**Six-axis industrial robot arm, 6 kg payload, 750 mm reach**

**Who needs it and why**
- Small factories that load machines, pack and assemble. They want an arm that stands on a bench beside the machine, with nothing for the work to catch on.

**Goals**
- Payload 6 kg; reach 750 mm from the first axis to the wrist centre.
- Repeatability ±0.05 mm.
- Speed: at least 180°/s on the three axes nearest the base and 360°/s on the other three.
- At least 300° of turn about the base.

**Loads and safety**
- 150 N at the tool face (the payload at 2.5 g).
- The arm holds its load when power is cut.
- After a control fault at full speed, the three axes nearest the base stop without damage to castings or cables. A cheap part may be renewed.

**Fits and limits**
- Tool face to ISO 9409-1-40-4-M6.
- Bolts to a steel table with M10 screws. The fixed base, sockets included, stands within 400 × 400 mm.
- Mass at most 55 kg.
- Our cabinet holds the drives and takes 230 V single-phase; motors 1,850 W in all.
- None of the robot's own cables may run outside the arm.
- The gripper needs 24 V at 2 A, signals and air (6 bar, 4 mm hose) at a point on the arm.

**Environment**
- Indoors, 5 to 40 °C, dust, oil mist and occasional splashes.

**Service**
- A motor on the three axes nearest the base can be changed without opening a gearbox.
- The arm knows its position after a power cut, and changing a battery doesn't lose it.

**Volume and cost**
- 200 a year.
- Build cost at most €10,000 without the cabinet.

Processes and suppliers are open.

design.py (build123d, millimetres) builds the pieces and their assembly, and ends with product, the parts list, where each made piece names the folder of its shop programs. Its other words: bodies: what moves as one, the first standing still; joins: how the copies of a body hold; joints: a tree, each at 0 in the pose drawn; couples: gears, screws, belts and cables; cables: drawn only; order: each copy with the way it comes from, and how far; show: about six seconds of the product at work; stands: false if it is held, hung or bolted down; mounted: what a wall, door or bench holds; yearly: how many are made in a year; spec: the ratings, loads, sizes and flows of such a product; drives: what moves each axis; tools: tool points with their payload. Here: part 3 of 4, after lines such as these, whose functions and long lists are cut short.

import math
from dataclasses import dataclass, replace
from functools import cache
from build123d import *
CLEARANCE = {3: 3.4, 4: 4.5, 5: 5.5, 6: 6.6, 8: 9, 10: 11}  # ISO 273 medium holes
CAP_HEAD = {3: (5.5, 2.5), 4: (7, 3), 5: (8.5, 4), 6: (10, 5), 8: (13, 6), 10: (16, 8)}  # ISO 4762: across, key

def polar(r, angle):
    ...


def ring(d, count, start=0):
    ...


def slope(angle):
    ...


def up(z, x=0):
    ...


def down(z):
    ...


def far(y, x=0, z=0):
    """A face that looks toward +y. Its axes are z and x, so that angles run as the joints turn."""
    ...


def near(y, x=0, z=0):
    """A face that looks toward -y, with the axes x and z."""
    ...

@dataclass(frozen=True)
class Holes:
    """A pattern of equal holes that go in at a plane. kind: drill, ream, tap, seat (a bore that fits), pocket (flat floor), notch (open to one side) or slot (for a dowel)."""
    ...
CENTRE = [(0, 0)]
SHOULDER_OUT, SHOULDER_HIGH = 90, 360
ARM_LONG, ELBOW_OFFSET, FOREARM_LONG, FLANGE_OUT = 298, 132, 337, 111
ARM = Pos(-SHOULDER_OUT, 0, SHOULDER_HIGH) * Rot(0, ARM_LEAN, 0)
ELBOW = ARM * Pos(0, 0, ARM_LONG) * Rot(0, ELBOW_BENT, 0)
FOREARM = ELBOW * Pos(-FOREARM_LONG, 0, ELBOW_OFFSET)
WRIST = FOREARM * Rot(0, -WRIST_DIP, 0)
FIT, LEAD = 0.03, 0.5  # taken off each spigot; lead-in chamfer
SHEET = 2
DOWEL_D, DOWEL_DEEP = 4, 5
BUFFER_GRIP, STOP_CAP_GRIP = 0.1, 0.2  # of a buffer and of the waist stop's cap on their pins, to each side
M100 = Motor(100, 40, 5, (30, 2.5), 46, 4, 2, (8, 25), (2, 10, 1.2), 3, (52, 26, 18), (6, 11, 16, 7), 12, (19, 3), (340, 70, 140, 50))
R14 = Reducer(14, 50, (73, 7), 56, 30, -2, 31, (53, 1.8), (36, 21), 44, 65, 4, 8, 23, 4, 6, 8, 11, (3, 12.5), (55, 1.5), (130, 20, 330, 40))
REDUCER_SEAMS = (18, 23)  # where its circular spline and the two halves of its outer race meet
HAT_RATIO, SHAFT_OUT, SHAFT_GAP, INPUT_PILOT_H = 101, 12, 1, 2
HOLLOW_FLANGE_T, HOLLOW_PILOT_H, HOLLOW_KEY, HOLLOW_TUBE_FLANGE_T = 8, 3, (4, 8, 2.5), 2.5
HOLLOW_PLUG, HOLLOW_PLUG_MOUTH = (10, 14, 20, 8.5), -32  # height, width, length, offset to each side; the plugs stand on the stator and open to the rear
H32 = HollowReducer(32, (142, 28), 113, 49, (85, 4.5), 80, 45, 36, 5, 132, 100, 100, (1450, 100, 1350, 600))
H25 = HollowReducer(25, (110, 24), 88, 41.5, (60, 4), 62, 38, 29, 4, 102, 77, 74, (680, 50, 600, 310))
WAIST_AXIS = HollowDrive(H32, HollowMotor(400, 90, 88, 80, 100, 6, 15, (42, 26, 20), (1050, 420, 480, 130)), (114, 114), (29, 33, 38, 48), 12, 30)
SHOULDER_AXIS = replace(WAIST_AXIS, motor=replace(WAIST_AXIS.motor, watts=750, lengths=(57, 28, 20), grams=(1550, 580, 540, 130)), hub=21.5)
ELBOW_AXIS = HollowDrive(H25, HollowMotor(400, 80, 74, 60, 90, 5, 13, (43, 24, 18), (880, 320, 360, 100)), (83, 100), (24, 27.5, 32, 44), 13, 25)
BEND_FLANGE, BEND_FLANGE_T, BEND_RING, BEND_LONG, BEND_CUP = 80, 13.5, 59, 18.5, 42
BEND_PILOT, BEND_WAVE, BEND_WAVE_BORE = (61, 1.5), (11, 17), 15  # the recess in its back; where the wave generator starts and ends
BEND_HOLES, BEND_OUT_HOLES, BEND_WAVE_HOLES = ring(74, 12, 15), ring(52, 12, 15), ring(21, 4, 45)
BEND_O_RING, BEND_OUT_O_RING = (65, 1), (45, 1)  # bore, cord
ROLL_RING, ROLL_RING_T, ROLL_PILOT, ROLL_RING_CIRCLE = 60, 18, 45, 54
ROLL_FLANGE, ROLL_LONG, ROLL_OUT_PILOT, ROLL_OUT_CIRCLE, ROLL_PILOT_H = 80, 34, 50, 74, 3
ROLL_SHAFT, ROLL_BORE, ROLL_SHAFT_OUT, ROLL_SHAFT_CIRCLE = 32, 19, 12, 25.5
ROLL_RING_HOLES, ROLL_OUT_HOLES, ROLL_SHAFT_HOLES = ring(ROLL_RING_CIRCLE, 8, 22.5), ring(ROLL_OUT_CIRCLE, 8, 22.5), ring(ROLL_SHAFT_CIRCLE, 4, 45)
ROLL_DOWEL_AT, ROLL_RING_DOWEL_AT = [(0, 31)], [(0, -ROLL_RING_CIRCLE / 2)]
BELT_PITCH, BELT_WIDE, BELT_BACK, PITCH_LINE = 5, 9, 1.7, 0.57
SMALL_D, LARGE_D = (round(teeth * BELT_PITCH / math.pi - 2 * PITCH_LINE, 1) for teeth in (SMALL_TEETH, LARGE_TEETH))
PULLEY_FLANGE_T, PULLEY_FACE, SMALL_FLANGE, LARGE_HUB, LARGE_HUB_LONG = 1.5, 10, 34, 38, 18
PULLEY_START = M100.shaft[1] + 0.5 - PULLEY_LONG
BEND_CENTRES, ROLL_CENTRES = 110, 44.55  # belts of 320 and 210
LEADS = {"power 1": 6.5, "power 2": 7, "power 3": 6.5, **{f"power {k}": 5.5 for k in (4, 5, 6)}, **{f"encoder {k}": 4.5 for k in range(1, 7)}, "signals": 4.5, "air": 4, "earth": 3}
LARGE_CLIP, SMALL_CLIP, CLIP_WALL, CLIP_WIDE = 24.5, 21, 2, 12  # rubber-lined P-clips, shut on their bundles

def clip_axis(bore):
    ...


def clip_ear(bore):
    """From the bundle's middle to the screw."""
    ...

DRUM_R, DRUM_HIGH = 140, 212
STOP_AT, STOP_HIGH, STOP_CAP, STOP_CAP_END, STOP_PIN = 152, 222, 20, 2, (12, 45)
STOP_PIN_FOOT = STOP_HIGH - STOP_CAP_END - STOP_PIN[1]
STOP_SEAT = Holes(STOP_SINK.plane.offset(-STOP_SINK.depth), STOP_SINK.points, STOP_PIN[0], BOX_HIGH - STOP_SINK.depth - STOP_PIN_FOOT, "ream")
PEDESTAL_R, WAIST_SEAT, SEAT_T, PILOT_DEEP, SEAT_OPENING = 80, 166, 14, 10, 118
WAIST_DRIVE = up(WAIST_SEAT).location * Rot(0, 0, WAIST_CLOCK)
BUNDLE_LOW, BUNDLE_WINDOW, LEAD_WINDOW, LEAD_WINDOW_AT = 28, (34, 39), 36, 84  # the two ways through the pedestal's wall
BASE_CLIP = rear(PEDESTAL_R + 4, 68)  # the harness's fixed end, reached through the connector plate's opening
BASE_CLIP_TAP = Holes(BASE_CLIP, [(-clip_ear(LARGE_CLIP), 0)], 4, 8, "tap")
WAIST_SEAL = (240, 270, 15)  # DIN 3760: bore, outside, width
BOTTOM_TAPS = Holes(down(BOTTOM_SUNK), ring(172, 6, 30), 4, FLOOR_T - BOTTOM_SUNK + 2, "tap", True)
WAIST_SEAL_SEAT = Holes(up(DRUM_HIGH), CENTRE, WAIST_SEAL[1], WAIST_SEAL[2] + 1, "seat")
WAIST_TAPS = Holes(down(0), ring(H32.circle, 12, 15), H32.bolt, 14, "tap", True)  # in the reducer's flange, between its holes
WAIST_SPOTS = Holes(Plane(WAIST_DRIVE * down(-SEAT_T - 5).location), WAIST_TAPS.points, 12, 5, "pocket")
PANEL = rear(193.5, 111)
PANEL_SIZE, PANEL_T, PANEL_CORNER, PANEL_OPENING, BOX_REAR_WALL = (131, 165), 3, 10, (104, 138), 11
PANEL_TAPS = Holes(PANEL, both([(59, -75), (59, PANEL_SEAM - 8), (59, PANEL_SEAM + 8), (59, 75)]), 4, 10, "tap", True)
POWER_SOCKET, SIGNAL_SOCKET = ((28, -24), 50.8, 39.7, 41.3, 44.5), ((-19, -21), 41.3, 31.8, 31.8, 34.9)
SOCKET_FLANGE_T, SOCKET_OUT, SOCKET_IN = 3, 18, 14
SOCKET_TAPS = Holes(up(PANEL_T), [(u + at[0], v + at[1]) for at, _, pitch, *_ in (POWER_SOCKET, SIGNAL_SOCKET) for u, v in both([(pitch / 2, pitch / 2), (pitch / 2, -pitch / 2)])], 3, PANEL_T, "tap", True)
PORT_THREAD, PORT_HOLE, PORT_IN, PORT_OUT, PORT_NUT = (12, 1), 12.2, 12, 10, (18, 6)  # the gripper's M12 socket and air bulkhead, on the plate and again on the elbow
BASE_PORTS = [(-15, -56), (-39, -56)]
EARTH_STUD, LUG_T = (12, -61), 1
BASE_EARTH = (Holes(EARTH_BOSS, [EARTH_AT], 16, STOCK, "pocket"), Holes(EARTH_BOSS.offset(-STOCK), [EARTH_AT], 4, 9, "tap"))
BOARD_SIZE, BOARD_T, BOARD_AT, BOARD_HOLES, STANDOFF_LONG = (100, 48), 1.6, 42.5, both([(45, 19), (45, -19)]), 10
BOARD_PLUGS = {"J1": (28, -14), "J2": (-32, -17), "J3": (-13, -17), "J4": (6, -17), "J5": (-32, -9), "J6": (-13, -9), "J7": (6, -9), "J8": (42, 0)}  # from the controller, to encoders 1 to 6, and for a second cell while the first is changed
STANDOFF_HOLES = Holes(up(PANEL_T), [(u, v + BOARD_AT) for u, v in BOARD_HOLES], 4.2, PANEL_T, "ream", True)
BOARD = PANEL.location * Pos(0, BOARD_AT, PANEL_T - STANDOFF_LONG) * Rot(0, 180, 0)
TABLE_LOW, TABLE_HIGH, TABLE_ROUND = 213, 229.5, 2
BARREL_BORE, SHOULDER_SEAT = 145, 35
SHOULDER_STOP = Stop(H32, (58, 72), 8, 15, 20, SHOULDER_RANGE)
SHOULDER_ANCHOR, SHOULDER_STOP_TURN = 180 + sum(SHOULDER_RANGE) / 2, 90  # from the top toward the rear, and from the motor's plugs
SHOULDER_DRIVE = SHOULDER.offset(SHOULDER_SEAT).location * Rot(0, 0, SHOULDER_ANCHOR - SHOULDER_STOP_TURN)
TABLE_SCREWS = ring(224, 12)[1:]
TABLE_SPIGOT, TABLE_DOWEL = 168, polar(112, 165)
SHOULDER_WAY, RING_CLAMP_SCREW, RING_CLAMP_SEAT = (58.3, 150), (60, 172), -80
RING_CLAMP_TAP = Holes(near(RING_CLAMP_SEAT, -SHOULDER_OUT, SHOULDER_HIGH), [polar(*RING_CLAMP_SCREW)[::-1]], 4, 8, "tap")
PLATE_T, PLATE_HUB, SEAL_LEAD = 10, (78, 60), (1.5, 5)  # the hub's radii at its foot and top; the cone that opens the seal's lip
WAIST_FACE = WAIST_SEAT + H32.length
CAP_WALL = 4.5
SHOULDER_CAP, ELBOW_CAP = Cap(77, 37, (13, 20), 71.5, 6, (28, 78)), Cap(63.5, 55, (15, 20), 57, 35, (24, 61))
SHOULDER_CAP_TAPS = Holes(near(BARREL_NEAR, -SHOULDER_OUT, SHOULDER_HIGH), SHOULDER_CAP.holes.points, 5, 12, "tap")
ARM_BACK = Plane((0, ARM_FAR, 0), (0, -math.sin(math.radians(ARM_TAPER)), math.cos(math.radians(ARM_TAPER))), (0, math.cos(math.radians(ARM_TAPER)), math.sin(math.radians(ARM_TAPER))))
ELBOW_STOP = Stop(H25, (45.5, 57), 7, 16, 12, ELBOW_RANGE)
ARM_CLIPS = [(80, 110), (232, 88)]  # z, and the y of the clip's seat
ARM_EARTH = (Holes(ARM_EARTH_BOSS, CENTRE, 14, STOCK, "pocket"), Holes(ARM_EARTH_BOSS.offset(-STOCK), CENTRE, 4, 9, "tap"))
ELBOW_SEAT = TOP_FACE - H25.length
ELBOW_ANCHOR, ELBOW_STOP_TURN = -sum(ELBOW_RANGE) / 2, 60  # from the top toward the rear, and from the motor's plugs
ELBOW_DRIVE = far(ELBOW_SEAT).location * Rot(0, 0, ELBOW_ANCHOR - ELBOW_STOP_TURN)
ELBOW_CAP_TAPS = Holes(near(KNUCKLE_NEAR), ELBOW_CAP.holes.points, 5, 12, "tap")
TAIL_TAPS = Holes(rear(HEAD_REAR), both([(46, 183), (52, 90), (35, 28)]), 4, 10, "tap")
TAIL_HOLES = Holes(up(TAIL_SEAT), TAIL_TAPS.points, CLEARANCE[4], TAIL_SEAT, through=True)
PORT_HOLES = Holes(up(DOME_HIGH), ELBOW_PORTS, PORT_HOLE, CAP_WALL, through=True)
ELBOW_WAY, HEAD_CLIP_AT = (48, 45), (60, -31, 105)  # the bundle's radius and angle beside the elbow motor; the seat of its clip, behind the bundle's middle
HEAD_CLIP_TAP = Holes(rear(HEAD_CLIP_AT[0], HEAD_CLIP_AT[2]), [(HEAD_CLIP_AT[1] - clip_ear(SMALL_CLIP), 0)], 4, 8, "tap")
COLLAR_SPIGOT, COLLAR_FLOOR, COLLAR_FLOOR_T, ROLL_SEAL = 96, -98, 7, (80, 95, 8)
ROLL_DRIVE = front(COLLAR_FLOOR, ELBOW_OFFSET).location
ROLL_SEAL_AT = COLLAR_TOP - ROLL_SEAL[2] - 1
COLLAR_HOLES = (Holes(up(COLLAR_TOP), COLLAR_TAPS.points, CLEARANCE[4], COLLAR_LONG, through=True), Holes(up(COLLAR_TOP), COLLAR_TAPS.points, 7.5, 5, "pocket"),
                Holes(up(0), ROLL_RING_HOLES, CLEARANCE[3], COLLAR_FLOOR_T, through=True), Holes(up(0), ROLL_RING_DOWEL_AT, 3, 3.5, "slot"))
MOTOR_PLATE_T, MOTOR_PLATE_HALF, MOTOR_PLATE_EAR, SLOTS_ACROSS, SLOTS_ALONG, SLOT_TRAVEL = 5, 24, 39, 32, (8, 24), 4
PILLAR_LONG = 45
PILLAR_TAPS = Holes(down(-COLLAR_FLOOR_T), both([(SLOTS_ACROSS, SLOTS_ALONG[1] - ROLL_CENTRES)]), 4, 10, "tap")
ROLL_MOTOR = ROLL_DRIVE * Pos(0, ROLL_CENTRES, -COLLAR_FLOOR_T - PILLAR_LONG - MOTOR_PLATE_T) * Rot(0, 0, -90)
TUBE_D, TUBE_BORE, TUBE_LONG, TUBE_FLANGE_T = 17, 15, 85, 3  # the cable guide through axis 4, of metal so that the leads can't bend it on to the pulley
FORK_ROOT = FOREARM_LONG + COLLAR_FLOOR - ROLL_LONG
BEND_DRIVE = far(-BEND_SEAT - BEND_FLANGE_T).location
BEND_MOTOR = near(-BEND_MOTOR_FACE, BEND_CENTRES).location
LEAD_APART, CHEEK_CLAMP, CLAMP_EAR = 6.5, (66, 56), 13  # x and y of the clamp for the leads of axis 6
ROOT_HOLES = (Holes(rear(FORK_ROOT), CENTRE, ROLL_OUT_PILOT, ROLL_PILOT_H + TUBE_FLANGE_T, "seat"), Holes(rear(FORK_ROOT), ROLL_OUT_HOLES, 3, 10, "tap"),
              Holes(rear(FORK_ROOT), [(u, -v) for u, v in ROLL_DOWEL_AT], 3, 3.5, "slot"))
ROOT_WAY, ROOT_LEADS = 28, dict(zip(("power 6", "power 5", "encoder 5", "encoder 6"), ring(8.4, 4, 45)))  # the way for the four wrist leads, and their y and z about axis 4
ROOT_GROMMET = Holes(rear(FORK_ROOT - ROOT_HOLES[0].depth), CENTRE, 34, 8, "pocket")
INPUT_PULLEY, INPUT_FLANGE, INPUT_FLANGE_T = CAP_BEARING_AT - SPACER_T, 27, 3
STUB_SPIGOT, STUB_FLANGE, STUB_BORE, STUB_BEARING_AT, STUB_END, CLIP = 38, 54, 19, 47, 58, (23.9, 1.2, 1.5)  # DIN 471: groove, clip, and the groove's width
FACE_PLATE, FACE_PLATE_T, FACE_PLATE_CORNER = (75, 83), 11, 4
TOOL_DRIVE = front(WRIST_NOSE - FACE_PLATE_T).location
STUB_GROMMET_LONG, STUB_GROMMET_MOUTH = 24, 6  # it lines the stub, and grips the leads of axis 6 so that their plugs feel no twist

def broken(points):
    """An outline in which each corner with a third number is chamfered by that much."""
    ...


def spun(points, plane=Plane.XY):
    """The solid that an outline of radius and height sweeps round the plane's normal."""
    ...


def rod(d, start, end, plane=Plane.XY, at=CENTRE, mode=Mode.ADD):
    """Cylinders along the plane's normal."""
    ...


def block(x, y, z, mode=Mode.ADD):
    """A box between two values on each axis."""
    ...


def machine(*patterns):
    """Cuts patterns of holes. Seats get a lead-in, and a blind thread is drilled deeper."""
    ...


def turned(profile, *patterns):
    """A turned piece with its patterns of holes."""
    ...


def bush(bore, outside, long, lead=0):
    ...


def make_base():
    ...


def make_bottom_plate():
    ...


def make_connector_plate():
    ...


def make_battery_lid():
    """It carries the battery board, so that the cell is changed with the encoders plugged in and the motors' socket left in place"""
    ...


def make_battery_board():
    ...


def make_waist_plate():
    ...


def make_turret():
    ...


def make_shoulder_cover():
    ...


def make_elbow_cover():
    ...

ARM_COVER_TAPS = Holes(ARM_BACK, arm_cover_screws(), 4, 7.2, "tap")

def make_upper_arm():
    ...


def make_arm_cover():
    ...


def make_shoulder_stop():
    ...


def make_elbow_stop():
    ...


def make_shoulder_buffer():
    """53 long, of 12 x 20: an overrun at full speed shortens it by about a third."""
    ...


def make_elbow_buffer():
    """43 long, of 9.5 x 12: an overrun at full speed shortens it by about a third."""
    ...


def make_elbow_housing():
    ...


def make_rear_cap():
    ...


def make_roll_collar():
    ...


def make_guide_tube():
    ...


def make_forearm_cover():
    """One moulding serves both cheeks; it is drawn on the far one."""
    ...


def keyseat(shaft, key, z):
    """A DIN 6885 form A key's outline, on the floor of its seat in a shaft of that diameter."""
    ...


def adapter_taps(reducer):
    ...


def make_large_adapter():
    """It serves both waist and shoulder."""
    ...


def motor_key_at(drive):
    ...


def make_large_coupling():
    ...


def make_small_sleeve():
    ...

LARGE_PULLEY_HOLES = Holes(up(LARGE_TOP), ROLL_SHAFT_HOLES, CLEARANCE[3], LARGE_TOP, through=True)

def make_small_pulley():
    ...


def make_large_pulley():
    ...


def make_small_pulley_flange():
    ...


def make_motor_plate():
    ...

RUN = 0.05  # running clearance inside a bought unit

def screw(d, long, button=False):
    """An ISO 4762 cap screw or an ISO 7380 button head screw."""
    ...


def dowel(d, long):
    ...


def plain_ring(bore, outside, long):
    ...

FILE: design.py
@cache
def lip_seal(bore, outside, wide):
    """A rotary shaft seal: a case, open toward +z, with its lip on the shaft."""
    r, back = bore / 2, wide / 4
    return turned([(r + 0.6, 0), (outside / 2, 0), (outside / 2, wide), (outside / 2 - 1, wide), (outside / 2 - 1, back), (r + 1.6, back), (r + 1.2, wide - 0.3), (r + 0.4, wide - 0.3), (r, wide - 0.9)])


@cache
def o_ring(size):
    bore, cord = size
    with BuildPart() as piece:
        Torus((bore + cord) / 2, cord / 2)
    return piece.part


def o_ring_groove(size):
    return 0.78 * size[1]


def cut_o_ring_groove(size, plane):
    bore, cord = size
    add(spun(bush(bore - 0.4 * cord, bore + 2.4 * cord, o_ring_groove(size)), plane), mode=Mode.SUBTRACT)


SMALL_KEY_AT, HOLLOW_KEY_AT = (PULLEY_START + M100.shaft[1]) / 2, -(INPUT_PILOT_H + SHAFT_OUT) / 2


@cache
def parallel_key(key):
    """x = 0 is the shaft's surface."""
    with BuildPart() as piece:
        extrude(keyseat(0, key, 0), key[0])
    return piece.part


def motor_frame(motor, z, relieved=True):
    """The square frame; behind the flange its corners are relieved for the screws."""
    with BuildSketch(up(z)) as frame:
        RectangleRounded(motor.frame, motor.frame, motor.frame / 12)
        if relieved:
            with PolarLocations(motor.circle / 2 + 4, 4, 45):
                SlotCenterToCenter(8, CAP_HEAD[motor.bolt][0] + 1, mode=Mode.SUBTRACT)
    return frame.sketch


def rotor_core(motor):
    return motor.frame / 2, -motor.flange - 8, 8 - motor.lengths[0]


@cache
def motor_stator(motor):
    core, top, bottom = rotor_core(motor)
    with BuildPart() as stator:
        extrude(motor_frame(motor, 0, False), -motor.flange)
        extrude(motor_frame(motor, -motor.flange), motor.flange - motor.lengths[0])
        rod(motor.pilot[0] - FIT, 0, motor.pilot[1])
        rod(motor.shaft[0] + 3 + 2 * RUN, motor.pilot[1], -motor.lengths[0], mode=Mode.SUBTRACT)
        rod(motor.sleeve + 1, motor.pilot[1], motor.pilot[1] - 1, mode=Mode.SUBTRACT)
        rod(core + 1, top + RUN, bottom - RUN, mode=Mode.SUBTRACT)
        machine(Holes(up(0), motor.holes, CLEARANCE[motor.bolt], motor.flange))
    return stator.part


def shaft_tap(motor):
    return Holes(up(motor.shaft[1]), CENTRE, motor.end_tap, 3 * motor.end_tap, "tap")


@cache
def motor_rotor(motor):
    core, top, bottom = rotor_core(motor)
    with BuildPart() as rotor:
        add(spun(broken([(0, 0), ((motor.shaft[0] - 0.01) / 2, 0), ((motor.shaft[0] - 0.01) / 2, motor.shaft[1], 0.3), (0, motor.shaft[1])])))
        rod(motor.shaft[0] + 3, motor.pilot[1], -sum(motor.lengths[:2]) - 6)
        rod(core, top, bottom)
        extrude(keyseat(motor.shaft[0], motor.key, SMALL_KEY_AT), motor.key[2], mode=Mode.SUBTRACT)
        machine(shaft_tap(motor))
    return rotor.part


@cache
def motor_brake(motor):
    with BuildPart() as brake:
        extrude(motor_frame(motor, -motor.lengths[0]), -motor.lengths[1])
        rod(motor.shaft[0] + 4, 0, -sum(motor.lengths), mode=Mode.SUBTRACT)
    return brake.part


@cache
def motor_encoder(motor):
    """The encoder's cap, with the keyed plugs for power and signals."""
    high, wide, long, aside = motor.plug
    start, end = -sum(motor.lengths[:2]), -sum(motor.lengths)
    with BuildPart() as encoder:
        extrude(motor_frame(motor, start), end - start)
        rod(motor.shaft[0] + 4, start, start - 7, mode=Mode.SUBTRACT)
        for y in (aside, -aside):
            block((motor.frame / 2 - 1, motor.frame / 2 + high), (y - wide / 2, y + wide / 2), (end, end + long))
    return encoder.part


def hollow_stator(drive):
    """The flange, the winding's case, and the keyed plugs for power and signals."""
    motor, (high, wide, long, aside) = drive.motor, HOLLOW_PLUG
    with BuildPart() as stator:
        with BuildSketch():
            RectangleRounded(motor.frame, motor.frame, motor.frame / 12)
        extrude(amount=-HOLLOW_FLANGE_T)
        rod(motor.body, -HOLLOW_FLANGE_T, -motor.lengths[0])
        rod(motor.pilot - FIT, 0, HOLLOW_PILOT_H)
        for y in (aside, -aside):
            block((motor.body / 2 - 4, motor.body / 2 + high), (y - wide / 2, y + wide / 2), (HOLLOW_PLUG_MOUTH, HOLLOW_PLUG_MOUTH + long))
        rod(drive.reducer.shaft + 2 * RUN, HOLLOW_PILOT_H, -motor.lengths[0], mode=Mode.SUBTRACT)
        rod(drive.reducer.shaft + 11, RUN - HOLLOW_FLANGE_T - 4, 4 - RUN - motor.lengths[0], mode=Mode.SUBTRACT)
        machine(Holes(up(0), motor.holes, CLEARANCE[motor.bolt], HOLLOW_FLANGE_T))
    return stator.part


def hollow_rotor(drive):
    motor, shaft, bore = drive.motor, drive.reducer.shaft, drive.reducer.bore
    with BuildPart() as rotor:
        add(spun(broken([(bore / 2, 8 - sum(motor.lengths)), ((shaft - FIT) / 2, 8 - sum(motor.lengths)), ((shaft - FIT) / 2, motor.shaft, LEAD), (bore / 2, motor.shaft)])))
        add(spun([(r, z + 4 - motor.lengths[0]) for r, z in bush(bore, shaft + 10, motor.lengths[0] - HOLLOW_FLANGE_T - 8)]))
        extrude(keyseat(shaft, HOLLOW_KEY, motor_key_at(drive)), HOLLOW_KEY[2], mode=Mode.SUBTRACT)
    return rotor.part


def hollow_brake(drive):
    stator, brake, _ = drive.motor.lengths
    return turned([(r, z - stator - brake) for r, z in bush(drive.reducer.shaft + 1, drive.motor.body, brake)])


def hollow_encoder(drive):
    """The rear cap, in whose bore the tube runs."""
    end, start, r, shaft, tube = -sum(drive.motor.lengths), -sum(drive.motor.lengths[:2]), drive.motor.body / 2, drive.reducer.shaft / 2 + 0.5, drive.tube[1] / 2 + 0.15
    return turned([(tube, end), (r, end, 2), (r, start), (shaft, start), (shaft, end + 7), (tube, end + 7, 1)])


def hat_race(reducer):
    """The middle of the crossed rollers, and half their diagonal."""
    return 0.6 * reducer.flange[1], 4.5


def hat_taps(reducer):
    """The threads in the fixed flange, and those in the output ring."""
    return (adapter_taps(reducer), *([WAIST_TAPS] if reducer is H32 else [])), Holes(up(reducer.length), reducer.out_holes, reducer.bolt, 2 * reducer.bolt, "tap", True)


HAT_BACK = 11  # the thickness of the cover and brim, which hold the adapter's threads


@cache
def hat_flexspline(reducer):
    """The fixed side: input cover, flexspline and outer race."""
    (flange, thick), (z, half), race, shaft, cup, pilot = reducer.flange, hat_race(reducer), reducer.output / 2 + RUN, reducer.shaft / 2 + RUN, reducer.cup / 2, (reducer.pilot[0] - FIT) / 2
    with BuildPart() as spline:
        add(spun(broken([(shaft, -INPUT_PILOT_H), (pilot, -INPUT_PILOT_H, 0.3), (pilot, 0), ((flange - FIT) / 2, 0, LEAD), ((flange - FIT) / 2, thick, LEAD), (race, thick), (race, z + half), (race + half, z),
                         (race, z - half), (race, HAT_BACK - 3), (race - 1, HAT_BACK - 3), (race - 1, HAT_BACK), (cup, HAT_BACK), (cup, reducer.length - 5), (cup - 0.8, reducer.length - 5), (cup - 0.8, 5), (shaft, 5)])))
        machine(Holes(up(thick), reducer.holes, CLEARANCE[reducer.bolt], thick), Holes(Plane.XY.offset(DOWEL_DEEP), reducer.dowel_at, DOWEL_D, DOWEL_DEEP), *hat_taps(reducer)[0])
    return spline.part


@cache
def hat_rollers(reducer):
    (z, half), race = hat_race(reducer), reducer.output / 2 + RUN
    return spun([(race, z - half), (race + half, z), (race, z + half), (race - half, z)])


@cache
def hat_circular_spline(reducer):
    """The output: inner race, circular spline and output cover."""
    (z, half), r, cup, pilot, face = hat_race(reducer), reducer.output / 2, reducer.cup / 2 + RUN, (reducer.pilot[0] - FIT) / 2, reducer.length
    with BuildPart() as spline:
        add(spun(broken([(cup + 1, z), (r - half, z), (r, z + half), (r, face, LEAD), (pilot, face), (pilot, face + reducer.pilot[1], 0.3), (reducer.bore / 2, face + reducer.pilot[1]),
                         (reducer.bore / 2, face), (reducer.shaft / 2 + RUN, face), (reducer.shaft / 2 + RUN, face - 4), (cup, face - 4), (cup, face - 18), (cup + 1, face - 18)])))
        machine(hat_taps(reducer)[1], Holes(up(face), reducer.out_dowel_at, DOWEL_D, DOWEL_DEEP))
    return spline.part


@cache
def hat_wave_generator(reducer):
    bore, r, cam, face = reducer.bore / 2, (reducer.shaft - FIT) / 2, reducer.cup / 2 - 0.8 - RUN, reducer.length
    with BuildPart() as generator:
        add(spun(broken([(bore, -SHAFT_OUT), (r, -SHAFT_OUT, LEAD), (r, 5 + RUN), (r + 2, 5 + RUN), (r + 2, face - 17), (cam, face - 17), (cam, face - 6), (r, face - 6), (r, face - RUN), (bore, face - RUN)])))
        extrude(keyseat(reducer.shaft, HOLLOW_KEY, HOLLOW_KEY_AT), HOLLOW_KEY[2], mode=Mode.SUBTRACT)
    return generator.part


BEND_RACE = (8, 2.5)  # the middle of the crossed rollers, and half their diagonal
BEND_OUT_TAPS = Holes(up(BEND_LONG), BEND_OUT_HOLES, 3, 7, "tap", True)
BEND_WAVE_TAPS = Holes(up(BEND_WAVE[1]), BEND_WAVE_HOLES, 3, BEND_WAVE[1] - BEND_WAVE[0], "tap", True)


def bend_flexspline():
    (z, half), race, cup, r, (pilot, deep) = BEND_RACE, BEND_RING / 2 + RUN, BEND_CUP / 2, (BEND_FLANGE - FIT) / 2, BEND_PILOT
    with BuildPart() as spline:
        add(spun(broken([(cup - 0.5, deep), (pilot / 2, deep), (pilot / 2, 0, 0.3), (r, 0, 0.3), (r, BEND_FLANGE_T, 0.3), (race, BEND_FLANGE_T), (race, z + half), (race + half, z), (race, z - half),
                         (race, deep + 1), (cup, deep + 1), (cup, BEND_WAVE[1]), (cup - 0.5, BEND_WAVE[1])])))
        cut_o_ring_groove(BEND_O_RING, Plane.XY)
        machine(Holes(down(0), BEND_HOLES, CLEARANCE[3], BEND_FLANGE_T))
    return spline.part


def bend_rollers():
    (z, half), race = BEND_RACE, BEND_RING / 2 + RUN
    return spun([(race, z - half), (race + half, z), (race, z + half), (race - half, z)])


def bend_circular_spline():
    (z, half), r, cup = BEND_RACE, (BEND_RING - FIT) / 2, BEND_CUP / 2 + RUN
    with BuildPart() as spline:
        add(spun(broken([(cup, 3.5), (r, 3.5), (r, z - half), (r - half, z), (r, z + half), (r, BEND_LONG, 0.3), (cup, BEND_LONG)])))
        cut_o_ring_groove(BEND_OUT_O_RING, down(BEND_LONG))
        machine(BEND_OUT_TAPS)
    return spline.part


def bend_wave_generator():
    return turned([(r, z + BEND_WAVE[0]) for r, z in bush(BEND_WAVE_BORE, BEND_CUP - 1 - 2 * RUN, BEND_WAVE[1] - BEND_WAVE[0])], BEND_WAVE_TAPS)


def roller_race(reducer):
    """The middle of the crossed rollers, and half their diagonal."""
    end = reducer.length - max(reducer.proud, 0) - 1.5
    return (reducer.cup[1] + end) / 2, min((end - reducer.cup[1]) / 2 - 0.3, 5)


def flange_taps(reducer):
    """The threads between the flange's holes."""
    return Holes(down(0), ring(reducer.circle, reducer.bolts), reducer.bolt, reducer.flange[1], "tap", True)


@cache
def circular_spline(reducer):
    (flange, thick), (pilot, high), (cup, floor), (z, half) = reducer.flange, reducer.pilot, reducer.cup, roller_race(reducer)
    race, end, mouth, body = reducer.race / 2 + RUN, reducer.length - reducer.proud, reducer.output / 2 + RUN, (reducer.body - FIT) / 2
    seams = [point for seam in REDUCER_SEAMS for point in ((body, seam - LEAD), (body - LEAD, seam), (body, seam + LEAD))]
    with BuildPart() as spline:
        add(spun(broken([(cup / 2 + RUN, -high), ((pilot - FIT) / 2, -high, 0.3), ((pilot - FIT) / 2, 0), (flange / 2 - FIT, 0, LEAD), (flange / 2 - FIT, thick, LEAD), (body, thick), *seams, (body, end, LEAD),
                         (mouth, end), (mouth, 2 * z - floor + RUN), (race, 2 * z - floor + RUN), (race, z + half), (race + half, z), (race, z - half), (race, floor - RUN),
                         (cup / 2 + 1.5, floor - RUN), (cup / 2 + 1.5, thick + 3), (cup / 2 + RUN, thick + 3)])))
        cut_o_ring_groove(reducer.o_ring, Plane.XY)
        machine(Holes(down(0), reducer.holes, CLEARANCE[reducer.bolt], thick), flange_taps(reducer))
    return spline.part


@cache
def crossed_rollers(reducer):
    (z, half), race = roller_race(reducer), reducer.race / 2 + RUN
    return spun([(race, z - half), (race + half, z), (race, z + half), (race - half, z)])


def output_taps(reducer):
    return Holes(up(reducer.length), reducer.out_holes, reducer.out_bolt, reducer.out_depth, "tap", True)


@cache
def flexspline(reducer):
    (cup, floor), (z, half), race, out = reducer.cup, roller_race(reducer), reducer.race / 2, (reducer.output - FIT) / 2
    with BuildPart() as spline:
        add(spun(broken([(0, floor), (cup / 2 - 0.8, floor), (cup / 2 - 0.8, 1), (cup / 2, 1), (cup / 2, floor), (race, floor), (race, z - half), (race - half, z), (race, z + half),
                         (race, 2 * z - floor), (out, 2 * z - floor), (out, reducer.length, 0.3), (0, reducer.length)])))
        machine(output_taps(reducer), Holes(up(reducer.length), reducer.dowel_at, reducer.dowel[0], DOWEL_DEEP))
        rod(reducer.bore, reducer.length, reducer.length - 5, mode=Mode.SUBTRACT)
    return spline.part


@cache
def wave_generator(reducer, motor, start, end):
    bore = motor.shaft[0]
    with BuildPart() as generator:
        rod(bore + 12, start, end)
        rod(reducer.cup[0] - 1.6 - 2 * RUN, start, start + reducer.flange[1])
        rod(bore, start, end, mode=Mode.SUBTRACT)
        block((0, bore / 2 + motor.key[0] - motor.key[2] + 0.2), (-motor.key[0] / 2, motor.key[0] / 2), (start, end), Mode.SUBTRACT)
    return generator.part


ROLL_RING_TAPS = Holes(down(0), ROLL_RING_HOLES, 3, 8, "tap", True)
ROLL_SHAFT_TAPS = Holes(down(-ROLL_SHAFT_OUT), ROLL_SHAFT_HOLES, 3, 8, "tap", True)


def roll_spline():
    """The hollow unit's fixed ring, which reaches into the output as the inner race of the crossed rollers."""
    pilot, r, shaft = (ROLL_PILOT - FIT) / 2, ROLL_RING / 2, ROLL_SHAFT / 2 + RUN
    return turned([(shaft, -ROLL_PILOT_H), (pilot, -ROLL_PILOT_H, 0.3), (pilot, 0), (r, 0, LEAD), (r, 21), (r + 2.5, 23.5), (r, 26), (r, 28), (23, 28), (23, 14), (22, 14), (22, 2), (shaft, 2)],
                  ROLL_RING_TAPS, Holes(up(DOWEL_DEEP), ROLL_RING_DOWEL_AT, 3, DOWEL_DEEP))


def roll_flexspline():
    pilot, r, shaft, out = (ROLL_OUT_PILOT - FIT) / 2, ROLL_RING / 2 + RUN, ROLL_SHAFT / 2 + RUN, ROLL_FLANGE / 2
    profile = [(21.2, 3), (22 - RUN, 3), (22 - RUN, 28 + RUN), (r, 28 + RUN), (r, 26), (r + 2.5, 23.5), (r, 21), (r, ROLL_RING_T), (out, ROLL_RING_T, 1), (out, ROLL_LONG), (pilot, ROLL_LONG),
               (pilot, ROLL_LONG + ROLL_PILOT_H, 0.3), (ROLL_BORE / 2, ROLL_LONG + ROLL_PILOT_H), (ROLL_BORE / 2, ROLL_LONG), (shaft, ROLL_LONG), (shaft, 29), (21.2, 29)]
    return turned(profile, Holes(up(ROLL_LONG), ROLL_OUT_HOLES, CLEARANCE[3], ROLL_LONG - ROLL_RING_T), Holes(up(ROLL_LONG), ROLL_DOWEL_AT, 3, DOWEL_DEEP))


def roll_wave_generator():
    r = (ROLL_SHAFT - FIT) / 2
    return turned([(ROLL_BORE / 2, -ROLL_SHAFT_OUT), (r, -ROLL_SHAFT_OUT, 0.3), (r, 2 + RUN), (20, 2 + RUN), (20, 4), (21.2 - RUN, 4), (21.2 - RUN, 13), (r, 13), (r, ROLL_LONG - RUN), (ROLL_BORE / 2, ROLL_LONG - RUN)], ROLL_SHAFT_TAPS)


def belt(d1, d2, centres):
    """A toothed belt's back, round a pulley at the origin and one on the x axis."""
    def loop(grow):
        lean = math.degrees(math.acos((d1 - d2) / 2 / centres))
        a, b = Vector(*polar(d1 / 2 + grow, lean)), Vector(centres, 0) + Vector(*polar(d2 / 2 + grow, lean))
        with BuildSketch() as sketch:
            with BuildLine():
                ThreePointArc(a, (-d1 / 2 - grow, 0), (a.X, -a.Y))
                Line((a.X, -a.Y), (b.X, -b.Y))
                ThreePointArc((b.X, -b.Y), (centres + d2 / 2 + grow, 0), b)
                Line(b, a)
            make_face()
        return sketch.sketch

    with BuildPart() as band:
        extrude(loop(BELT_BACK), BELT_WIDE)
        extrude(loop(0), BELT_WIDE, mode=Mode.SUBTRACT)
    return band.part


PILLAR_END = Holes(up(PILLAR_LONG), CENTRE, 4, 10, "tap", True)


def hex_pillar():
    with BuildPart() as pillar:
        with BuildSketch():
            RegularPolygon(4, 6, major_radius=False)
        extrude(amount=PILLAR_LONG)
        rod(4, 0, -8)
        machine(PILLAR_END)
    return pillar.part


def circlip():
    with BuildPart() as clip:
        add(plain_ring(CLIP[0], CLIP[0] + 4.6, CLIP[1]))
        block((0, 20), (-1.5, 1.5), (0, CLIP[1]), Mode.SUBTRACT)
    return clip.part


def panel_socket(size):
    """A keyed circular connector with a square flange."""
    _, flange, pitch, barrel_d, thread = size
    with BuildPart() as socket:
        with BuildSketch():
            RectangleRounded(flange, flange, 4)
            with GridLocations(pitch, pitch, 2, 2):
                Circle(CLEARANCE[3] / 2, mode=Mode.SUBTRACT)
        extrude(amount=SOCKET_FLANGE_T)
        rod(thread, SOCKET_FLANGE_T, SOCKET_OUT)
        rod(barrel_d, 0, -SOCKET_IN)
        rod(thread - 6, 8, SOCKET_OUT, mode=Mode.SUBTRACT)
        block((-1.5, 1.5), (thread / 2 - 5, thread / 2 - 2), (8, SOCKET_OUT))
    return socket.part


def lock_nut():
    """ISO 10511 M4."""
    with BuildPart() as nut:
        with BuildSketch():
            RegularPolygon(3.5, 6, major_radius=False)
        extrude(amount=3.2)
        rod(6.6, 3.2, 5)
        rod(4, 0, 5, mode=Mode.SUBTRACT)
    return nut.part


def set_screw(d, long):
    """ISO 4026."""
    with BuildPart() as piece:
        add(spun(broken([(0, -long), (d / 2, -long, 0.12 * d), (d / 2, 0), (0, 0)])))
        with BuildSketch():
            RegularPolygon(d / 4, 6, major_radius=False)
        extrude(amount=-0.6 * d, mode=Mode.SUBTRACT)
    return piece.part


def port(mouth):
    """A bulkhead with a hexagon flange and a mouth so wide: an M12 socket, or a push-in fitting."""
    with BuildPart() as piece:
        with BuildSketch():
            RegularPolygon(7.5, 6, major_radius=False)
        extrude(amount=3)
        rod(PORT_THREAD[0], -PORT_IN, PORT_OUT)
        rod(mouth, 2, PORT_OUT, mode=Mode.SUBTRACT)
    return piece.part


def port_nut():
    """ISO 4035."""
    with BuildPart() as nut:
        with BuildSketch():
            RegularPolygon(PORT_NUT[0] / 2, 6, major_radius=False, rotation=30)
            Circle(PORT_THREAD[0] / 2, mode=Mode.SUBTRACT)
        extrude(amount=PORT_NUT[1])
    return nut.part


def stop_cap():
    long, bore, r = STOP_HIGH - STOP_SEAT.plane.origin.Z, STOP_PIN[0] / 2 - STOP_CAP_GRIP, STOP_CAP / 2
    return spun([(bore, 0), (r, 0), (r, long, 1.5), (0, long), (0, long - STOP_CAP_END), (bore, long - STOP_CAP_END)])


@cache
def p_clip(bore):
    """It stands on z = 0 round a bundle along y, with its ear toward +x."""
    with BuildPart() as clip:
        with BuildSketch(Plane.XZ):
            with Locations((0, clip_axis(bore))):
                Circle(clip_axis(bore))
            Rectangle(clip_ear(bore) + 5, CLIP_WALL, align=(Align.MIN, Align.MIN))
            with Locations((0, clip_axis(bore))):
                Circle(bore / 2 + 0.05, mode=Mode.SUBTRACT)
        extrude(amount=CLIP_WIDE / 2, both=True)
        rod(CLEARANCE[4], 0, CLIP_WALL, at=[(clip_ear(bore), 0)], mode=Mode.SUBTRACT)
    return clip.part


RING_CLAMP_AT = Vector(*polar(*SHOULDER_WAY)[::-1]) - Vector(*RING_CLAMP_TAP.points[0])


def ring_clamp():
    """A strain-relief clamp whose lug lies square to the bundle. The origin is the lug's hole."""
    reach = RING_CLAMP_AT.length
    with BuildPart() as clamp:
        with BuildSketch():
            SlotCenterPoint((reach / 2, 0), (0, 0), 10)
        extrude(amount=CLIP_WALL)
        rod(LARGE_CLIP + 3, 0, 10, at=[(reach, 0)])
        rod(LARGE_CLIP + 0.1, 0, 10, at=[(reach, 0)], mode=Mode.SUBTRACT)
        rod(CLEARANCE[4], 0, CLIP_WALL, mode=Mode.SUBTRACT)
    return clamp.part


def hollow_plug(drive, side, behind=0):
    """The mouth of a hollow motor's power (1) or signal (-1) plug, or a point behind it."""
    return drive.motor.body / 2 + HOLLOW_PLUG[0] / 2, side * HOLLOW_PLUG[3], HOLLOW_PLUG_MOUTH - behind


def cable_tie(drive):
    """Round a motor's body, and over the two leads behind its plugs."""
    def loop(grow):
        r, top, half = drive.motor.body / 2 + grow, hollow_plug(drive, 1)[0] + LEADS["power 3"] / 2 + 0.1 + grow, HOLLOW_PLUG[3] + 2 + grow / 3
        touch = polar(r, math.degrees(math.atan2(half, top) + math.acos(r / math.hypot(top, half))))
        with BuildSketch() as sketch:
            with BuildLine():
                ThreePointArc(touch, (-r, 0), (touch[0], -touch[1]))
                Polyline((touch[0], -touch[1]), (top, -half), (top, half), touch)
            make_face()
        return sketch.sketch

    with BuildPart() as tie:
        extrude(loop(1.3), 4.8)
        extrude(loop(0), 4.8, mode=Mode.SUBTRACT)
    return tie.part


CLAMP_AXIS, CLAMP_EAR_T = 6, 3


def cable_clamp(ways):
    """A nylon clamp with ways (x, diameter) along y, and an ear for its screw."""
    first, last = ways[0][0] - 4.5, ways[-1][0] + 6
    with BuildPart() as clamp:
        block((first, last), (-5, 5), (0, 2 * CLAMP_AXIS))
        block((last, ways[-1][0] + CLAMP_EAR + 5), (-5, 5), (0, CLAMP_EAR_T))
        for x, d in ways:
            rod(d, -5, 5, near(0, x, CLAMP_AXIS), mode=Mode.SUBTRACT)
        rod(CLEARANCE[4], 0, CLAMP_EAR_T, at=[(ways[-1][0] + CLAMP_EAR, 0)], mode=Mode.SUBTRACT)
    return clamp.part


def cable_grommet(seat, long, ways, mouth=0):
    """As sold, 3 % over the size of its seat. ways: the place of each lead. mouth: the depth of the flare at each end."""
    with BuildPart() as rubber:
        rod(round(1.03 * seat, 1), 0, -long)
        for lead, place in ways.items():
            rod(LEADS[lead], 0, -long, at=[place], mode=Mode.SUBTRACT)
        if mouth:
            with Locations(Plane.XY, down(-long)):
                Cone(seat / 2 - 3, seat / 2 - 1.5, mouth, align=(Align.CENTER, Align.CENTER, Align.MAX), mode=Mode.SUBTRACT)
    return rubber.part


# ---------------------------------------------------------------- where the drives stand

FLIP = Rot(180, 0, 0)
DRIVE_1, DRIVE_2, DRIVE_3 = WAIST_DRIVE, SHOULDER_DRIVE, ELBOW * ELBOW_DRIVE
DRIVE_4, DRIVE_5, DRIVE_6 = ELBOW * ROLL_DRIVE, FOREARM * BEND_DRIVE, WRIST * TOOL_DRIVE
HOLLOW_AXES, HOLLOW_DRIVES = (WAIST_AXIS, SHOULDER_AXIS, ELBOW_AXIS), (DRIVE_1, DRIVE_2, DRIVE_3)
HOLLOW_MOTORS = MOTOR_1, MOTOR_2, MOTOR_3 = [place * Pos(0, 0, -axis.adapter_t) for place, axis in zip(HOLLOW_DRIVES, HOLLOW_AXES)]
MOTOR_4, MOTOR_5, MOTOR_6 = ELBOW * ROLL_MOTOR, FOREARM * BEND_MOTOR, DRIVE_6 * Pos(0, 0, -FACE_PLATE_T)
HOLLOW_OUTPUTS = OUTPUT_1, OUTPUT_2, OUTPUT_3 = up(WAIST_SEAT).location, ARM * far(SHOULDER_SEAT).location, ARM * far(ELBOW_SEAT, 0, ARM_LONG).location
OUTPUT_5 = WRIST * BEND_DRIVE
STOP_2, STOP_3 = DRIVE_2 * Pos(0, 0, H32.flange[1]) * Rot(0, 0, SHOULDER_STOP_TURN), DRIVE_3 * Pos(0, 0, H25.flange[1]) * Rot(0, 0, ELBOW_STOP_TURN)
THREADED_6 = DRIVE_6 * Rot(0, 0, 180 / R14.bolts)
PULLEY_4, PULLEY_5 = DRIVE_4 * down(-ROLL_SHAFT_OUT).location, DRIVE_5 * down(INPUT_PULLEY).location
FAR_CHEEK, STUB_PLACE = FOREARM * far(0).location, WRIST * far(0).location
SHOULDER_COVER, ELBOW_COVER = SHOULDER_CAP_TAPS.plane.location, ELBOW * ELBOW_CAP_TAPS.plane.location
REAR_CAP = ELBOW * TAIL_TAPS.plane.location
COVERS = (FOREARM, FOREARM * FLIP)
BELT_START = PULLEY_START + PULLEY_FLANGE_T + (PULLEY_FACE - BELT_WIDE) / 2
SMALL_CLIPS = [*[ARM * far(y, 0, z).location * Rot(0, 0, 90) for z, y in ARM_CLIPS], ELBOW * HEAD_CLIP_TAP.plane.location * Pos(HEAD_CLIP_AT[1], 0, 0) * Rot(0, 0, 180)]
RING_CLAMP = RING_CLAMP_TAP.places()[0] * Rot(0, 0, math.degrees(math.atan2(RING_CLAMP_AT.Y, RING_CLAMP_AT.X)))
EARTHS = [BASE_EARTH[1].places()[0], ARM * ARM_EARTH[1].places()[0], PANEL.location * Pos(*EARTH_STUD, 0) * FLIP]
LEAD_CLAMP = FOREARM * far(CHEEK_CLAMP[1], CHEEK_CLAMP[0]).location
TOOL_LEADS = {"encoder 6": (-LEAD_APART / 2, 0), "power 6": (LEAD_APART / 2, 0)}  # side by side in the lead clamp and the stub's grommet
# the gripper's socket and air bulkhead, at the base and at the elbow: each place, and the wall that it is screwed through
SOCKETS, BULKHEADS = ([(PANEL.location * Pos(*BASE_PORTS[k], PANEL_T), PANEL_T), (REAR_CAP * PORT_HOLES.places()[k], CAP_WALL)] for k in (0, 1))


def at(frame, points, z=0):
    return [frame * Pos(u, v, z) for u, v in points]


def under(frame, points, z=0):
    """Places for screws that go in along +z."""
    return [place * FLIP for place in at(frame, points, z)]


def key_place(frame, shaft, z):
    return frame * Pos(shaft / 2, 0, z)


def buffer_places(frame, stop):
    return [frame * Pos(0, 0, stop.thick), frame * Pos(0, 0, stop.thick + stop.high) * FLIP]


# ---------------------------------------------------------------- the harness


WORLD = Location()


def seen(frame, *point):
    return tuple((frame * Pos(*point)).position)


def run(body, corners, lead):
    """A lead's way along straight lines between corners, each rounded to three diameters."""
    corners = [Vector(c) for c in corners]
    ways = [(b - a).normalized() for a, b in zip(corners, corners[1:])]
    spots = [(body, corners[0], ways[0])]
    for corner, before, after in zip(corners[1:], ways, ways[1:]):
        reach = (3 * LEADS[lead] + 0.3) * slope(before.get_angle(after) / 2)
        spots += [(body, corner - before * reach, before), (body, corner + after * reach, after)]
    return [*spots, (body, corners[-1], ways[-1])]


def lay(middle, outer, turn=0):
    """The places of leads in a bundle: some side by side in its middle, and the others in a ring round them."""
    def centres(leads):
        return [sum(LEADS[other] for other in leads[:k]) + LEADS[lead] / 2 for k, lead in enumerate(leads)]

    wide, girth = (sum(LEADS[lead] for lead in leads) for leads in (middle, outer))
    r = max(girth / len(outer) / 2 / math.sin(math.pi / len(outer)) + 0.2, (wide + max(LEADS[lead] for lead in outer)) / 2)
    return {lead: (s - wide / 2, 0) for lead, s in zip(middle, centres(middle))} | {lead: polar(r, turn + 360 * s / girth) for lead, s in zip(outer, centres(outer))}


def without(places, *leads):
    return {lead: place for lead, place in places.items() if lead not in leads}


def bundle(across, *legs):
    """The ways of leads that run side by side. Each leg has a body and its frame, the leads' places, the radius of its bends, and its corners."""
    corners = [(body, Vector(seen(frame, *point)), places, radius) for body, frame, places, radius, points in legs for point in points]
    ways, across, spots = [(b[1] - a[1]).normalized() for a, b in zip(corners, corners[1:])], Vector(across), {}
    for (body, corner, places, radius), before, after in zip(corners, ways[:1] + ways, ways + ways[-1:]):
        turn = before.get_angle(after)
        stations = [(corner - before * radius * slope(turn / 2), before, across)]
        if turn > 0.1:
            across = across.rotate(Axis((0, 0, 0), before.cross(after)), turn)
            stations.append((corner + after * radius * slope(turn / 2), after, across))
        for lead, (u, v) in places.items():
            spots.setdefault(lead, []).extend((body, point + side * u + way.cross(side) * v, way) for point, way, side in stations)
    return spots


OUTER_LEADS = ["power 4", "encoder 4", "signals", "encoder 6", "encoder 5", "earth", "encoder 2", "power 5", "power 6", "air", "encoder 3"]
WAIST_LAY = lay(["power 2", "power 3"], OUTER_LEADS)
SHOULDER_LAY = lay(["power 3"], [lead for lead in OUTER_LEADS if lead != "encoder 2"])
ELBOW_LAY = lay(["power 3"], [lead for lead in OUTER_LEADS if lead not in ("encoder 2", "earth")])
WRIST_LAY = lay([], list(ROOT_LEADS)[::-1], 135)
BUNDLE_BEND, ROLL_COIL, BEND_COIL = 28, (-15, 55, 34, 176), (31, 42, 34, 70)  # the coils that take up axes 4 and 5: front, rear, side and height of each
LOOP_AT, LOOP_ASIDE, LOOP_LOW, LOOP_DEEP = 135, 58, 42, 64  # the battery board's leads lie in loops, so that its lid comes out and turns over with every plug in place

def main_bundle():
    """From the base's clip along axes 1, 2 and 3, and through a coil in the elbow to axis 4. Each joint twists it between two clips that are 370 to 460 apart."""
    base_x, base_z, back, half = BASE_CLIP.origin.X + clip_axis(LARGE_CLIP), BASE_CLIP.origin.Z, SHOULDER_SEAT + SHOULDER_AXIS.back, SHOULDER_WAY[0] / 2
    (z2, x2), (z3, x3) = polar(*SHOULDER_WAY), polar(*ELBOW_WAY)
    (low, low_y), (high, high_y) = [(z, y + clip_axis(SMALL_CLIP)) for z, y in ARM_CLIPS]
    head_x, head_y, head_z, knuckle = HEAD_CLIP_AT[0] + clip_axis(SMALL_CLIP), *HEAD_CLIP_AT[1:], ELBOW_SEAT + ELBOW_AXIS.back + 2
    turret, (ahead, behind, aside, top), loop = Pos(-SHOULDER_OUT, 0, SHOULDER_HIGH), ROLL_COIL, ELBOW_WAY[0] / 2
    return bundle((0, 1, 0),
                  ("base", WORLD, WAIST_LAY, BUNDLE_BEND, [(base_x, 0, base_z + CLIP_WIDE / 2), (base_x, 0, BUNDLE_LOW), (0, 0, BUNDLE_LOW)]),
                  ("turret", WORLD, WAIST_LAY, BUNDLE_BEND, [(0, 0, 262)]),
                  ("turret", turret, WAIST_LAY, BUNDLE_BEND, [(x2, -35, z2), (x2, RING_CLAMP_SEAT - 11, z2)]),
                  ("turret", turret, without(WAIST_LAY, "power 2", "encoder 2"), half, [(x2, back + 4 - half, z2), (0, back + 4 - half, 0)]),
                  ("upper arm", ARM, SHOULDER_LAY, BUNDLE_BEND, [(0, low_y + 2, 0), (0, low_y, low - 14), (0, low_y, low + 8)]),
                  ("upper arm", ARM, without(SHOULDER_LAY, "earth"), BUNDLE_BEND, [(0, low_y, low + 16)]),
                  ("upper arm", ARM, ELBOW_LAY, loop, [(0, high_y, high - 30), (0, high_y, ARM_LONG)]),
                  ("elbow", ELBOW, ELBOW_LAY, loop, [(0, knuckle, 0)]),
                  ("elbow", ELBOW, without(ELBOW_LAY, "power 3", "encoder 3"), loop, [(0, knuckle - loop, 0), (x3, knuckle - loop, z3), (x3, head_y, z3), (head_x, head_y, 82), (head_x, head_y, head_z + 7)]),
                  ("elbow", ELBOW, WRIST_LAY, 21, [(head_x, head_y, top), (ahead, head_y, top), (ahead, aside, top), (behind, aside, top), (behind, 0, ELBOW_OFFSET), (20, 0, ELBOW_OFFSET)]))


def bend_coil():
    """The leads of axis 6, from their clamp in the far cheek once round the bearing carrier, and down into the stub's grommet."""
    (ahead, behind, aside, top), (x, y) = BEND_COIL, (CHEEK_CLAMP[0], CHEEK_CLAMP[1] + CLAMP_AXIS)
    return bundle(heading(FOREARM), ("forearm", FOREARM, TOOL_LEADS, 20, [(x + 40, y, 0), (x - 16, y, 0)]),
                  ("forearm", FOREARM, TOOL_LEADS, 17, [(20, y, aside), (-ahead, y, aside), (-ahead, y, 12), (-ahead, top, -12), (-ahead, top, -aside), (behind, top, -aside), (behind, top, 0), (0, top, 0)]),
                  ("wrist", WRIST, TOOL_LEADS, 17, [(0, STUB_END - STUB_GROMMET_LONG + STUB_GROMMET_MOUTH, 0)]))


def plug(side, ahead=0):
    """The mouth of a small motor's power (1) or signal (-1) plug, or a point ahead of it."""
    return M100.frame / 2 + M100.plug[0] / 2, side * M100.plug[3], M100.plug[2] - sum(M100.lengths) + ahead


def harness():
    ways, coil = main_bundle(), bend_coil()

    def onward(lead, body, ahead, *corners):
        _, point, way = ways[lead][-1]
        ways[lead] += run(body, [point, point + way * ahead, *corners], lead)

    power = [seen(PANEL.location * Pos(*POWER_SOCKET[0], PANEL_T - SOCKET_IN), *place, 0) for place in (*ring(20, 6, 210), *ring(32, 3, 0))]
    starts = {f"power {k + 1}": power[k] for k in range(6)} | {f"encoder {k}": seen(BOARD, *BOARD_PLUGS[f"J{k + 1}"], BOARD_T + 6) for k in range(1, 7)}
    starts |= {"earth": power[8], "signals": seen(SOCKETS[0][0], 0, 0, -PORT_IN), "air": seen(BULKHEADS[0][0], 0, 0, -PORT_IN)}
    for lead, way in ways.items():
        (x, y, z), end = starts[lead], way[0][1]
        between = [(LOOP_AT, LOOP_ASIDE + y / 3, z), (end.X, end.Y, z)] if lead.startswith("encoder") else [end + Vector(0, 0, 90 - end.X / 2)]
        ways[lead] = run("base", [(x, y, z), (x - 16, y, z), *between, end], lead) + way
    for side, kind in ((1, "power"), (-1, "encoder")):
        (x, y, z), mouth = starts[f"{kind} 1"], hollow_plug(WAIST_AXIS, side)
        low, loop = LEAD_WINDOW_AT - MOTOR_1.position.Z, [(LOOP_AT, LOOP_ASIDE, LOOP_LOW)] if kind == "encoder" else []
        ways[f"{kind} 1"] = run("base", [(x, y, z), (x - 22, y, z), *loop, seen(MOTOR_1, 108, mouth[1], low), seen(MOTOR_1, *mouth[:2], low), seen(MOTOR_1, *mouth)], f"{kind} 1")
        for k, body, axis, motor, ahead in ((2, "turret", SHOULDER_AXIS, MOTOR_2, 24), (3, "elbow", ELBOW_AXIS, MOTOR_3, 21)):
            last = (motor.inverse() * Pos(ways[f"{kind} {k}"][-1][1])).position.Z
            onward(f"{kind} {k}", body, ahead, seen(motor, *hollow_plug(axis, side)[:2], last - ahead), seen(motor, *hollow_plug(axis, side)))
        x, y, z = seen(ROLL_MOTOR, *plug(side, -M100.plug[2]))  # the roll motor's plugs open to the rear
        onward(f"{kind} 4", "elbow", 33, *[seen(ELBOW, *point) for point in ((100, y, z + 34.5), (100, y, z), (x, y, z))])
        for k in (5, 6):
            y, z = ROOT_LEADS[f"{kind} {k}"]
            mouth = COLLAR_FLOOR - ROLL_LONG - ROLL_PILOT_H + TUBE_LONG
            ways[f"{kind} {k}"] += [("elbow", Vector(seen(ELBOW, mouth + 5, y, ELBOW_OFFSET + z)), -Vector(heading(ELBOW, 1, ACROSS))),
                                    ("forearm", Vector(seen(FOREARM, FORK_ROOT - ROOT_HOLES[0].depth, y, z)), -Vector(heading(ELBOW, 1, ACROSS)))]
        x, y, z = seen(BEND_MOTOR, *plug(side))
        onward(f"{kind} 5", "forearm", 22, seen(FOREARM, x, 0, z), seen(FOREARM, x, y, z))
        _, point, way = coil[f"{kind} 6"][0]
        onward(f"{kind} 6", "forearm", 28, point - way * 34, point)
        ways[f"{kind} 6"] += coil[f"{kind} 6"]
        onward(f"{kind} 6", "wrist", 17, seen(MOTOR_6, *plug(side)))
    for lead, (place, _), rise in (("signals", SOCKETS[1], 47), ("air", BULKHEADS[1], 41)):
        onward(lead, "elbow", rise, seen(place, 0, 0, -PORT_IN - 23), seen(place, 0, 0, -PORT_IN))
    onward("earth", "upper arm", 12, seen(EARTHS[1], 0, 4.5, LUG_T))
    x, y, z = seen(PANEL.location, *SIGNAL_SOCKET[0], PANEL_T - SOCKET_IN)
    board = seen(BOARD, *BOARD_PLUGS["J1"], BOARD_T + 6)
    inside = [("power 1", run("base", [(x, y, z), (x - LOOP_DEEP, y, z), (x - LOOP_DEEP, *board[1:]), board], "power 1"), "green")]
    for (x, y, z), lug in ((power[6], seen(EARTHS[0], 0, 4.5, LUG_T)), (power[7], seen(EARTHS[2], 0, -4.5, LUG_T))):
        inside.append(("earth", run("base", [(x, y, z), (x - 22, y, z), (x - 22, lug[1], lug[2] + 10), lug], "earth"), "yellow"))
    colours = {"power": "orange", "encoder": "green", "signals": "grey", "air": "blue", "earth": "yellow"}
    return [{"d": LEADS[lead], "finish": f"{colour} rubber",
             "through": [[body, [round(v, 2) for v in point], [round(v, 3) for v in way]] for k, (body, point, way) in enumerate(spots) if not k or (point - spots[k - 1][1]).length > 1.5]}
            for lead, spots, colour in [*[(lead, ways[lead], colours[lead.split()[0]]) for lead in LEADS], *inside]]


if __name__ == "__main__":
    flange_4 = DRIVE_4 * Pos(0, 0, ROLL_LONG)
    small_motors, belt_motors = (MOTOR_4, MOTOR_5, MOTOR_6), (MOTOR_4, MOTOR_5)
    pulleys = [MOTOR_4 * Pos(0, 0, PULLEY_START), MOTOR_5 * Pos(0, 0, PULLEY_START), PULLEY_5]
    side_cover, pulley, pulley_flange, motor_plate, small_sleeve = make_forearm_cover(), make_small_pulley(), make_small_pulley_flange(), make_motor_plate(), make_small_sleeve()
    large_adapter, large_coupling, shoulder_buffer, elbow_buffer = make_large_adapter(), make_large_coupling(), make_shoulder_buffer(), make_elbow_buffer()
    pillar, socket, bulkhead, nut, grub = hex_pillar(), port(8.2), port(LEADS["air"]), port_nut(), set_screw(4, 5)
    hollow = list(zip(HOLLOW_AXES, HOLLOW_DRIVES, HOLLOW_MOTORS, HOLLOW_OUTPUTS))
    assembly = Compound(children=[
        Location() * make_base(),  # Base-1
        BOTTOM_TAPS.plane.location * make_bottom_plate(),  # Bottom plate-1
        *[p * screw(4, 8, True) for p in BOTTOM_TAPS.places(SHEET)],  # Bottom screw
        PANEL.location * make_connector_plate(),  # Connector plate-1
        PANEL.location * make_battery_lid(),  # Battery lid-1
        *[p * screw(4, 10, True) for p in PANEL_TAPS.places(PANEL_T)],  # Connector plate screw
        PANEL.location * Pos(*POWER_SOCKET[0], PANEL_T) * panel_socket(POWER_SOCKET),  # Power connector-1
        PANEL.location * Pos(*SIGNAL_SOCKET[0], PANEL_T) * panel_socket(SIGNAL_SOCKET),  # Signal connector-1
        *[PANEL.location * p * screw(3, 6, True) for p in SOCKET_TAPS.places(SOCKET_FLANGE_T)],  # Connector screw
        *[p * socket for p, _ in SOCKETS],  # Gripper socket
        *[p * bulkhead for p, _ in BULKHEADS],  # Air bulkhead
        *[p * Pos(0, 0, -wall - PORT_NUT[1]) * nut for pair in zip(SOCKETS, BULKHEADS) for p, wall in pair],  # Port nut
        *[p * plain_ring(4.3, 10, LUG_T) for p in EARTHS],  # Earth lug
        *[p * Pos(0, 0, LUG_T) * screw(4, 8) for p in EARTHS[:2]],  # Earth screw
        PANEL.location * Pos(*EARTH_STUD, PANEL_T) * screw(4, 10, True),  # Earth stud-1
        EARTHS[2] * Pos(0, 0, LUG_T) * lock_nut(),  # Earth nut-1
        *[PANEL.location * p * FLIP * plain_ring(3, STANDOFF_HOLES.d, STANDOFF_LONG) for p in STANDOFF_HOLES.places()],  # Standoff
        BOARD * make_battery_board(),  # Battery board-1
        *[p * screw(3, 6, True) for p in at(BOARD, BOARD_HOLES, BOARD_T)],  # Board screw
        Pos(STOP_AT, 0, STOP_PIN_FOOT) * dowel(*STOP_PIN),  # Stop pin-1
        STOP_SEAT.places()[0] * stop_cap(),  # Stop cap-1
        Pos(0, 0, DRUM_HIGH - WAIST_SEAL_SEAT.depth) * lip_seal(*WAIST_SEAL),  # Waist seal-1
        BASE_CLIP.location * Rot(0, 0, 180) * p_clip(LARGE_CLIP),  # Large clip-1
        *[p * p_clip(SMALL_CLIP) for p in SMALL_CLIPS],  # Small clip
        RING_CLAMP * ring_clamp(),  # Ring clamp-1
        *[p * screw(4, 8) for p in (*BASE_CLIP_TAP.places(CLIP_WALL), *RING_CLAMP_TAP.places(CLIP_WALL), *[c * Pos(clip_ear(SMALL_CLIP), 0, CLIP_WALL) for c in SMALL_CLIPS])],  # Clip screw
        *[p * screw(5, 25) for p in WAIST_SPOTS.places(-WAIST_SPOTS.depth)],  # Waist reducer screw
        Pos(0, 0, WAIST_FACE) * make_waist_plate(),  # Waist plate-1
        *[p * screw(5, 20) for p in at(OUTPUT_1, H32.out_holes, H32.length + WAIST_AXIS.hub)],  # Waist plate screw
        Pos(*TABLE_DOWEL, TABLE_LOW - 6) * dowel(6, 12),  # Turret dowel-1
        Location() * make_turret(),  # Turret-1
        *[p * screw(8, 22) for p in under(WORLD, TABLE_SCREWS, TABLE_LOW - PLATE_T)],  # Turret screw
        STOP_2 * make_shoulder_stop(),  # Shoulder stop-1
        *[STOP_2 * p * screw(5, 45) for p in SHOULDER_STOP.holes[2].places()],  # Shoulder reducer screw
        *[p * shoulder_buffer for p in buffer_places(STOP_2, SHOULDER_STOP)],  # Shoulder buffer
        SHOULDER_COVER * make_shoulder_cover(),  # Shoulder cover-1
        *[p * screw(5, 16) for p in at(SHOULDER_COVER, SHOULDER_CAP.holes.points, SHOULDER_CAP.seat)],  # Shoulder cover screw
        ARM * make_upper_arm(),  # Upper arm-1
        *[p * screw(5, 30) for p in at(OUTPUT_2, H32.out_holes, H32.length + SHOULDER_AXIS.hub)],  # Arm root screw
        *[p * screw(4, 20) for p in at(OUTPUT_3, H25.out_holes, H25.length + ELBOW_AXIS.hub)],  # Arm top screw
        ARM * ARM_BACK.location * make_arm_cover(),  # Arm cover-1
        *[ARM * p * screw(4, 8, True) for p in ARM_COVER_TAPS.places(SHEET)],  # Arm cover screw
        ELBOW * make_elbow_housing(),  # Elbow housing-1
        STOP_3 * make_elbow_stop(),  # Elbow stop-1
        *[STOP_3 * p * screw(4, 40) for p in ELBOW_STOP.holes[2].places()],  # Elbow reducer screw
        *[p * elbow_buffer for p in buffer_places(STOP_3, ELBOW_STOP)],  # Elbow buffer
        *[p * dowel(DOWEL_D, 16) for place, stop in ((STOP_2, SHOULDER_STOP), (STOP_3, ELBOW_STOP)) for p in at(place, stop.pins.points)],  # Buffer pin
        MOTOR_3 * Pos(0, 0, HOLLOW_PLUG_MOUTH - 30) * cable_tie(ELBOW_AXIS),  # Cable tie-1
        ELBOW_COVER * make_elbow_cover(),  # Elbow cover-1
        *[p * screw(5, 45) for p in at(ELBOW_COVER, ELBOW_CAP.holes.points, ELBOW_CAP.seat)],  # Elbow cover screw
        REAR_CAP * make_rear_cap(),  # Rear cap-1
        *[REAR_CAP * p * screw(4, 12) for p in TAIL_HOLES.places()],  # Rear cap screw
        DRIVE_4 * make_roll_collar(),  # Roll collar-1
        *[DRIVE_4 * p * screw(4, 20) for p in COLLAR_HOLES[1].places(-COLLAR_HOLES[1].depth)],  # Collar screw
        DRIVE_4 * Pos(0, 0, ROLL_SEAL_AT) * lip_seal(*ROLL_SEAL),  # Roll seal-1
        DRIVE_4 * roll_spline(),  # Roll circular spline-1
        DRIVE_4 * roll_flexspline(),  # Roll flexspline-1
        DRIVE_4 * roll_wave_generator(),  # Roll wave generator-1
        *[p * screw(3, 14) for p in under(DRIVE_4, ROLL_RING_HOLES, -COLLAR_FLOOR_T)],  # Roll reducer screw
        *[p * screw(3, 25) for p in under(DRIVE_4, ROLL_OUT_HOLES, ROLL_RING_T)],  # Forearm screw
        flange_4 * Pos(0, 0, ROLL_PILOT_H) * make_guide_tube(),  # Guide tube-1
        FOREARM * ROOT_GROMMET.plane.location * cable_grommet(ROOT_GROMMET.d, ROOT_GROMMET.depth, ROOT_LEADS),  # Root grommet-1
        PULLEY_4 * make_large_pulley(),  # Large pulley-1
        *[PULLEY_4 * p * screw(3, 35) for p in LARGE_PULLEY_HOLES.places()],  # Large pulley screw
        *[DRIVE_4 * p * pillar for p in PILLAR_TAPS.places()],  # Motor pillar
        *[DRIVE_4 * p * screw(4, 10) for p in PILLAR_TAPS.places(PILLAR_LONG + MOTOR_PLATE_T)],  # Roll tension screw
        MOTOR_4 * Pos(0, 0, BELT_START) * belt(SMALL_D, LARGE_D, ROLL_CENTRES),  # Roll belt-1
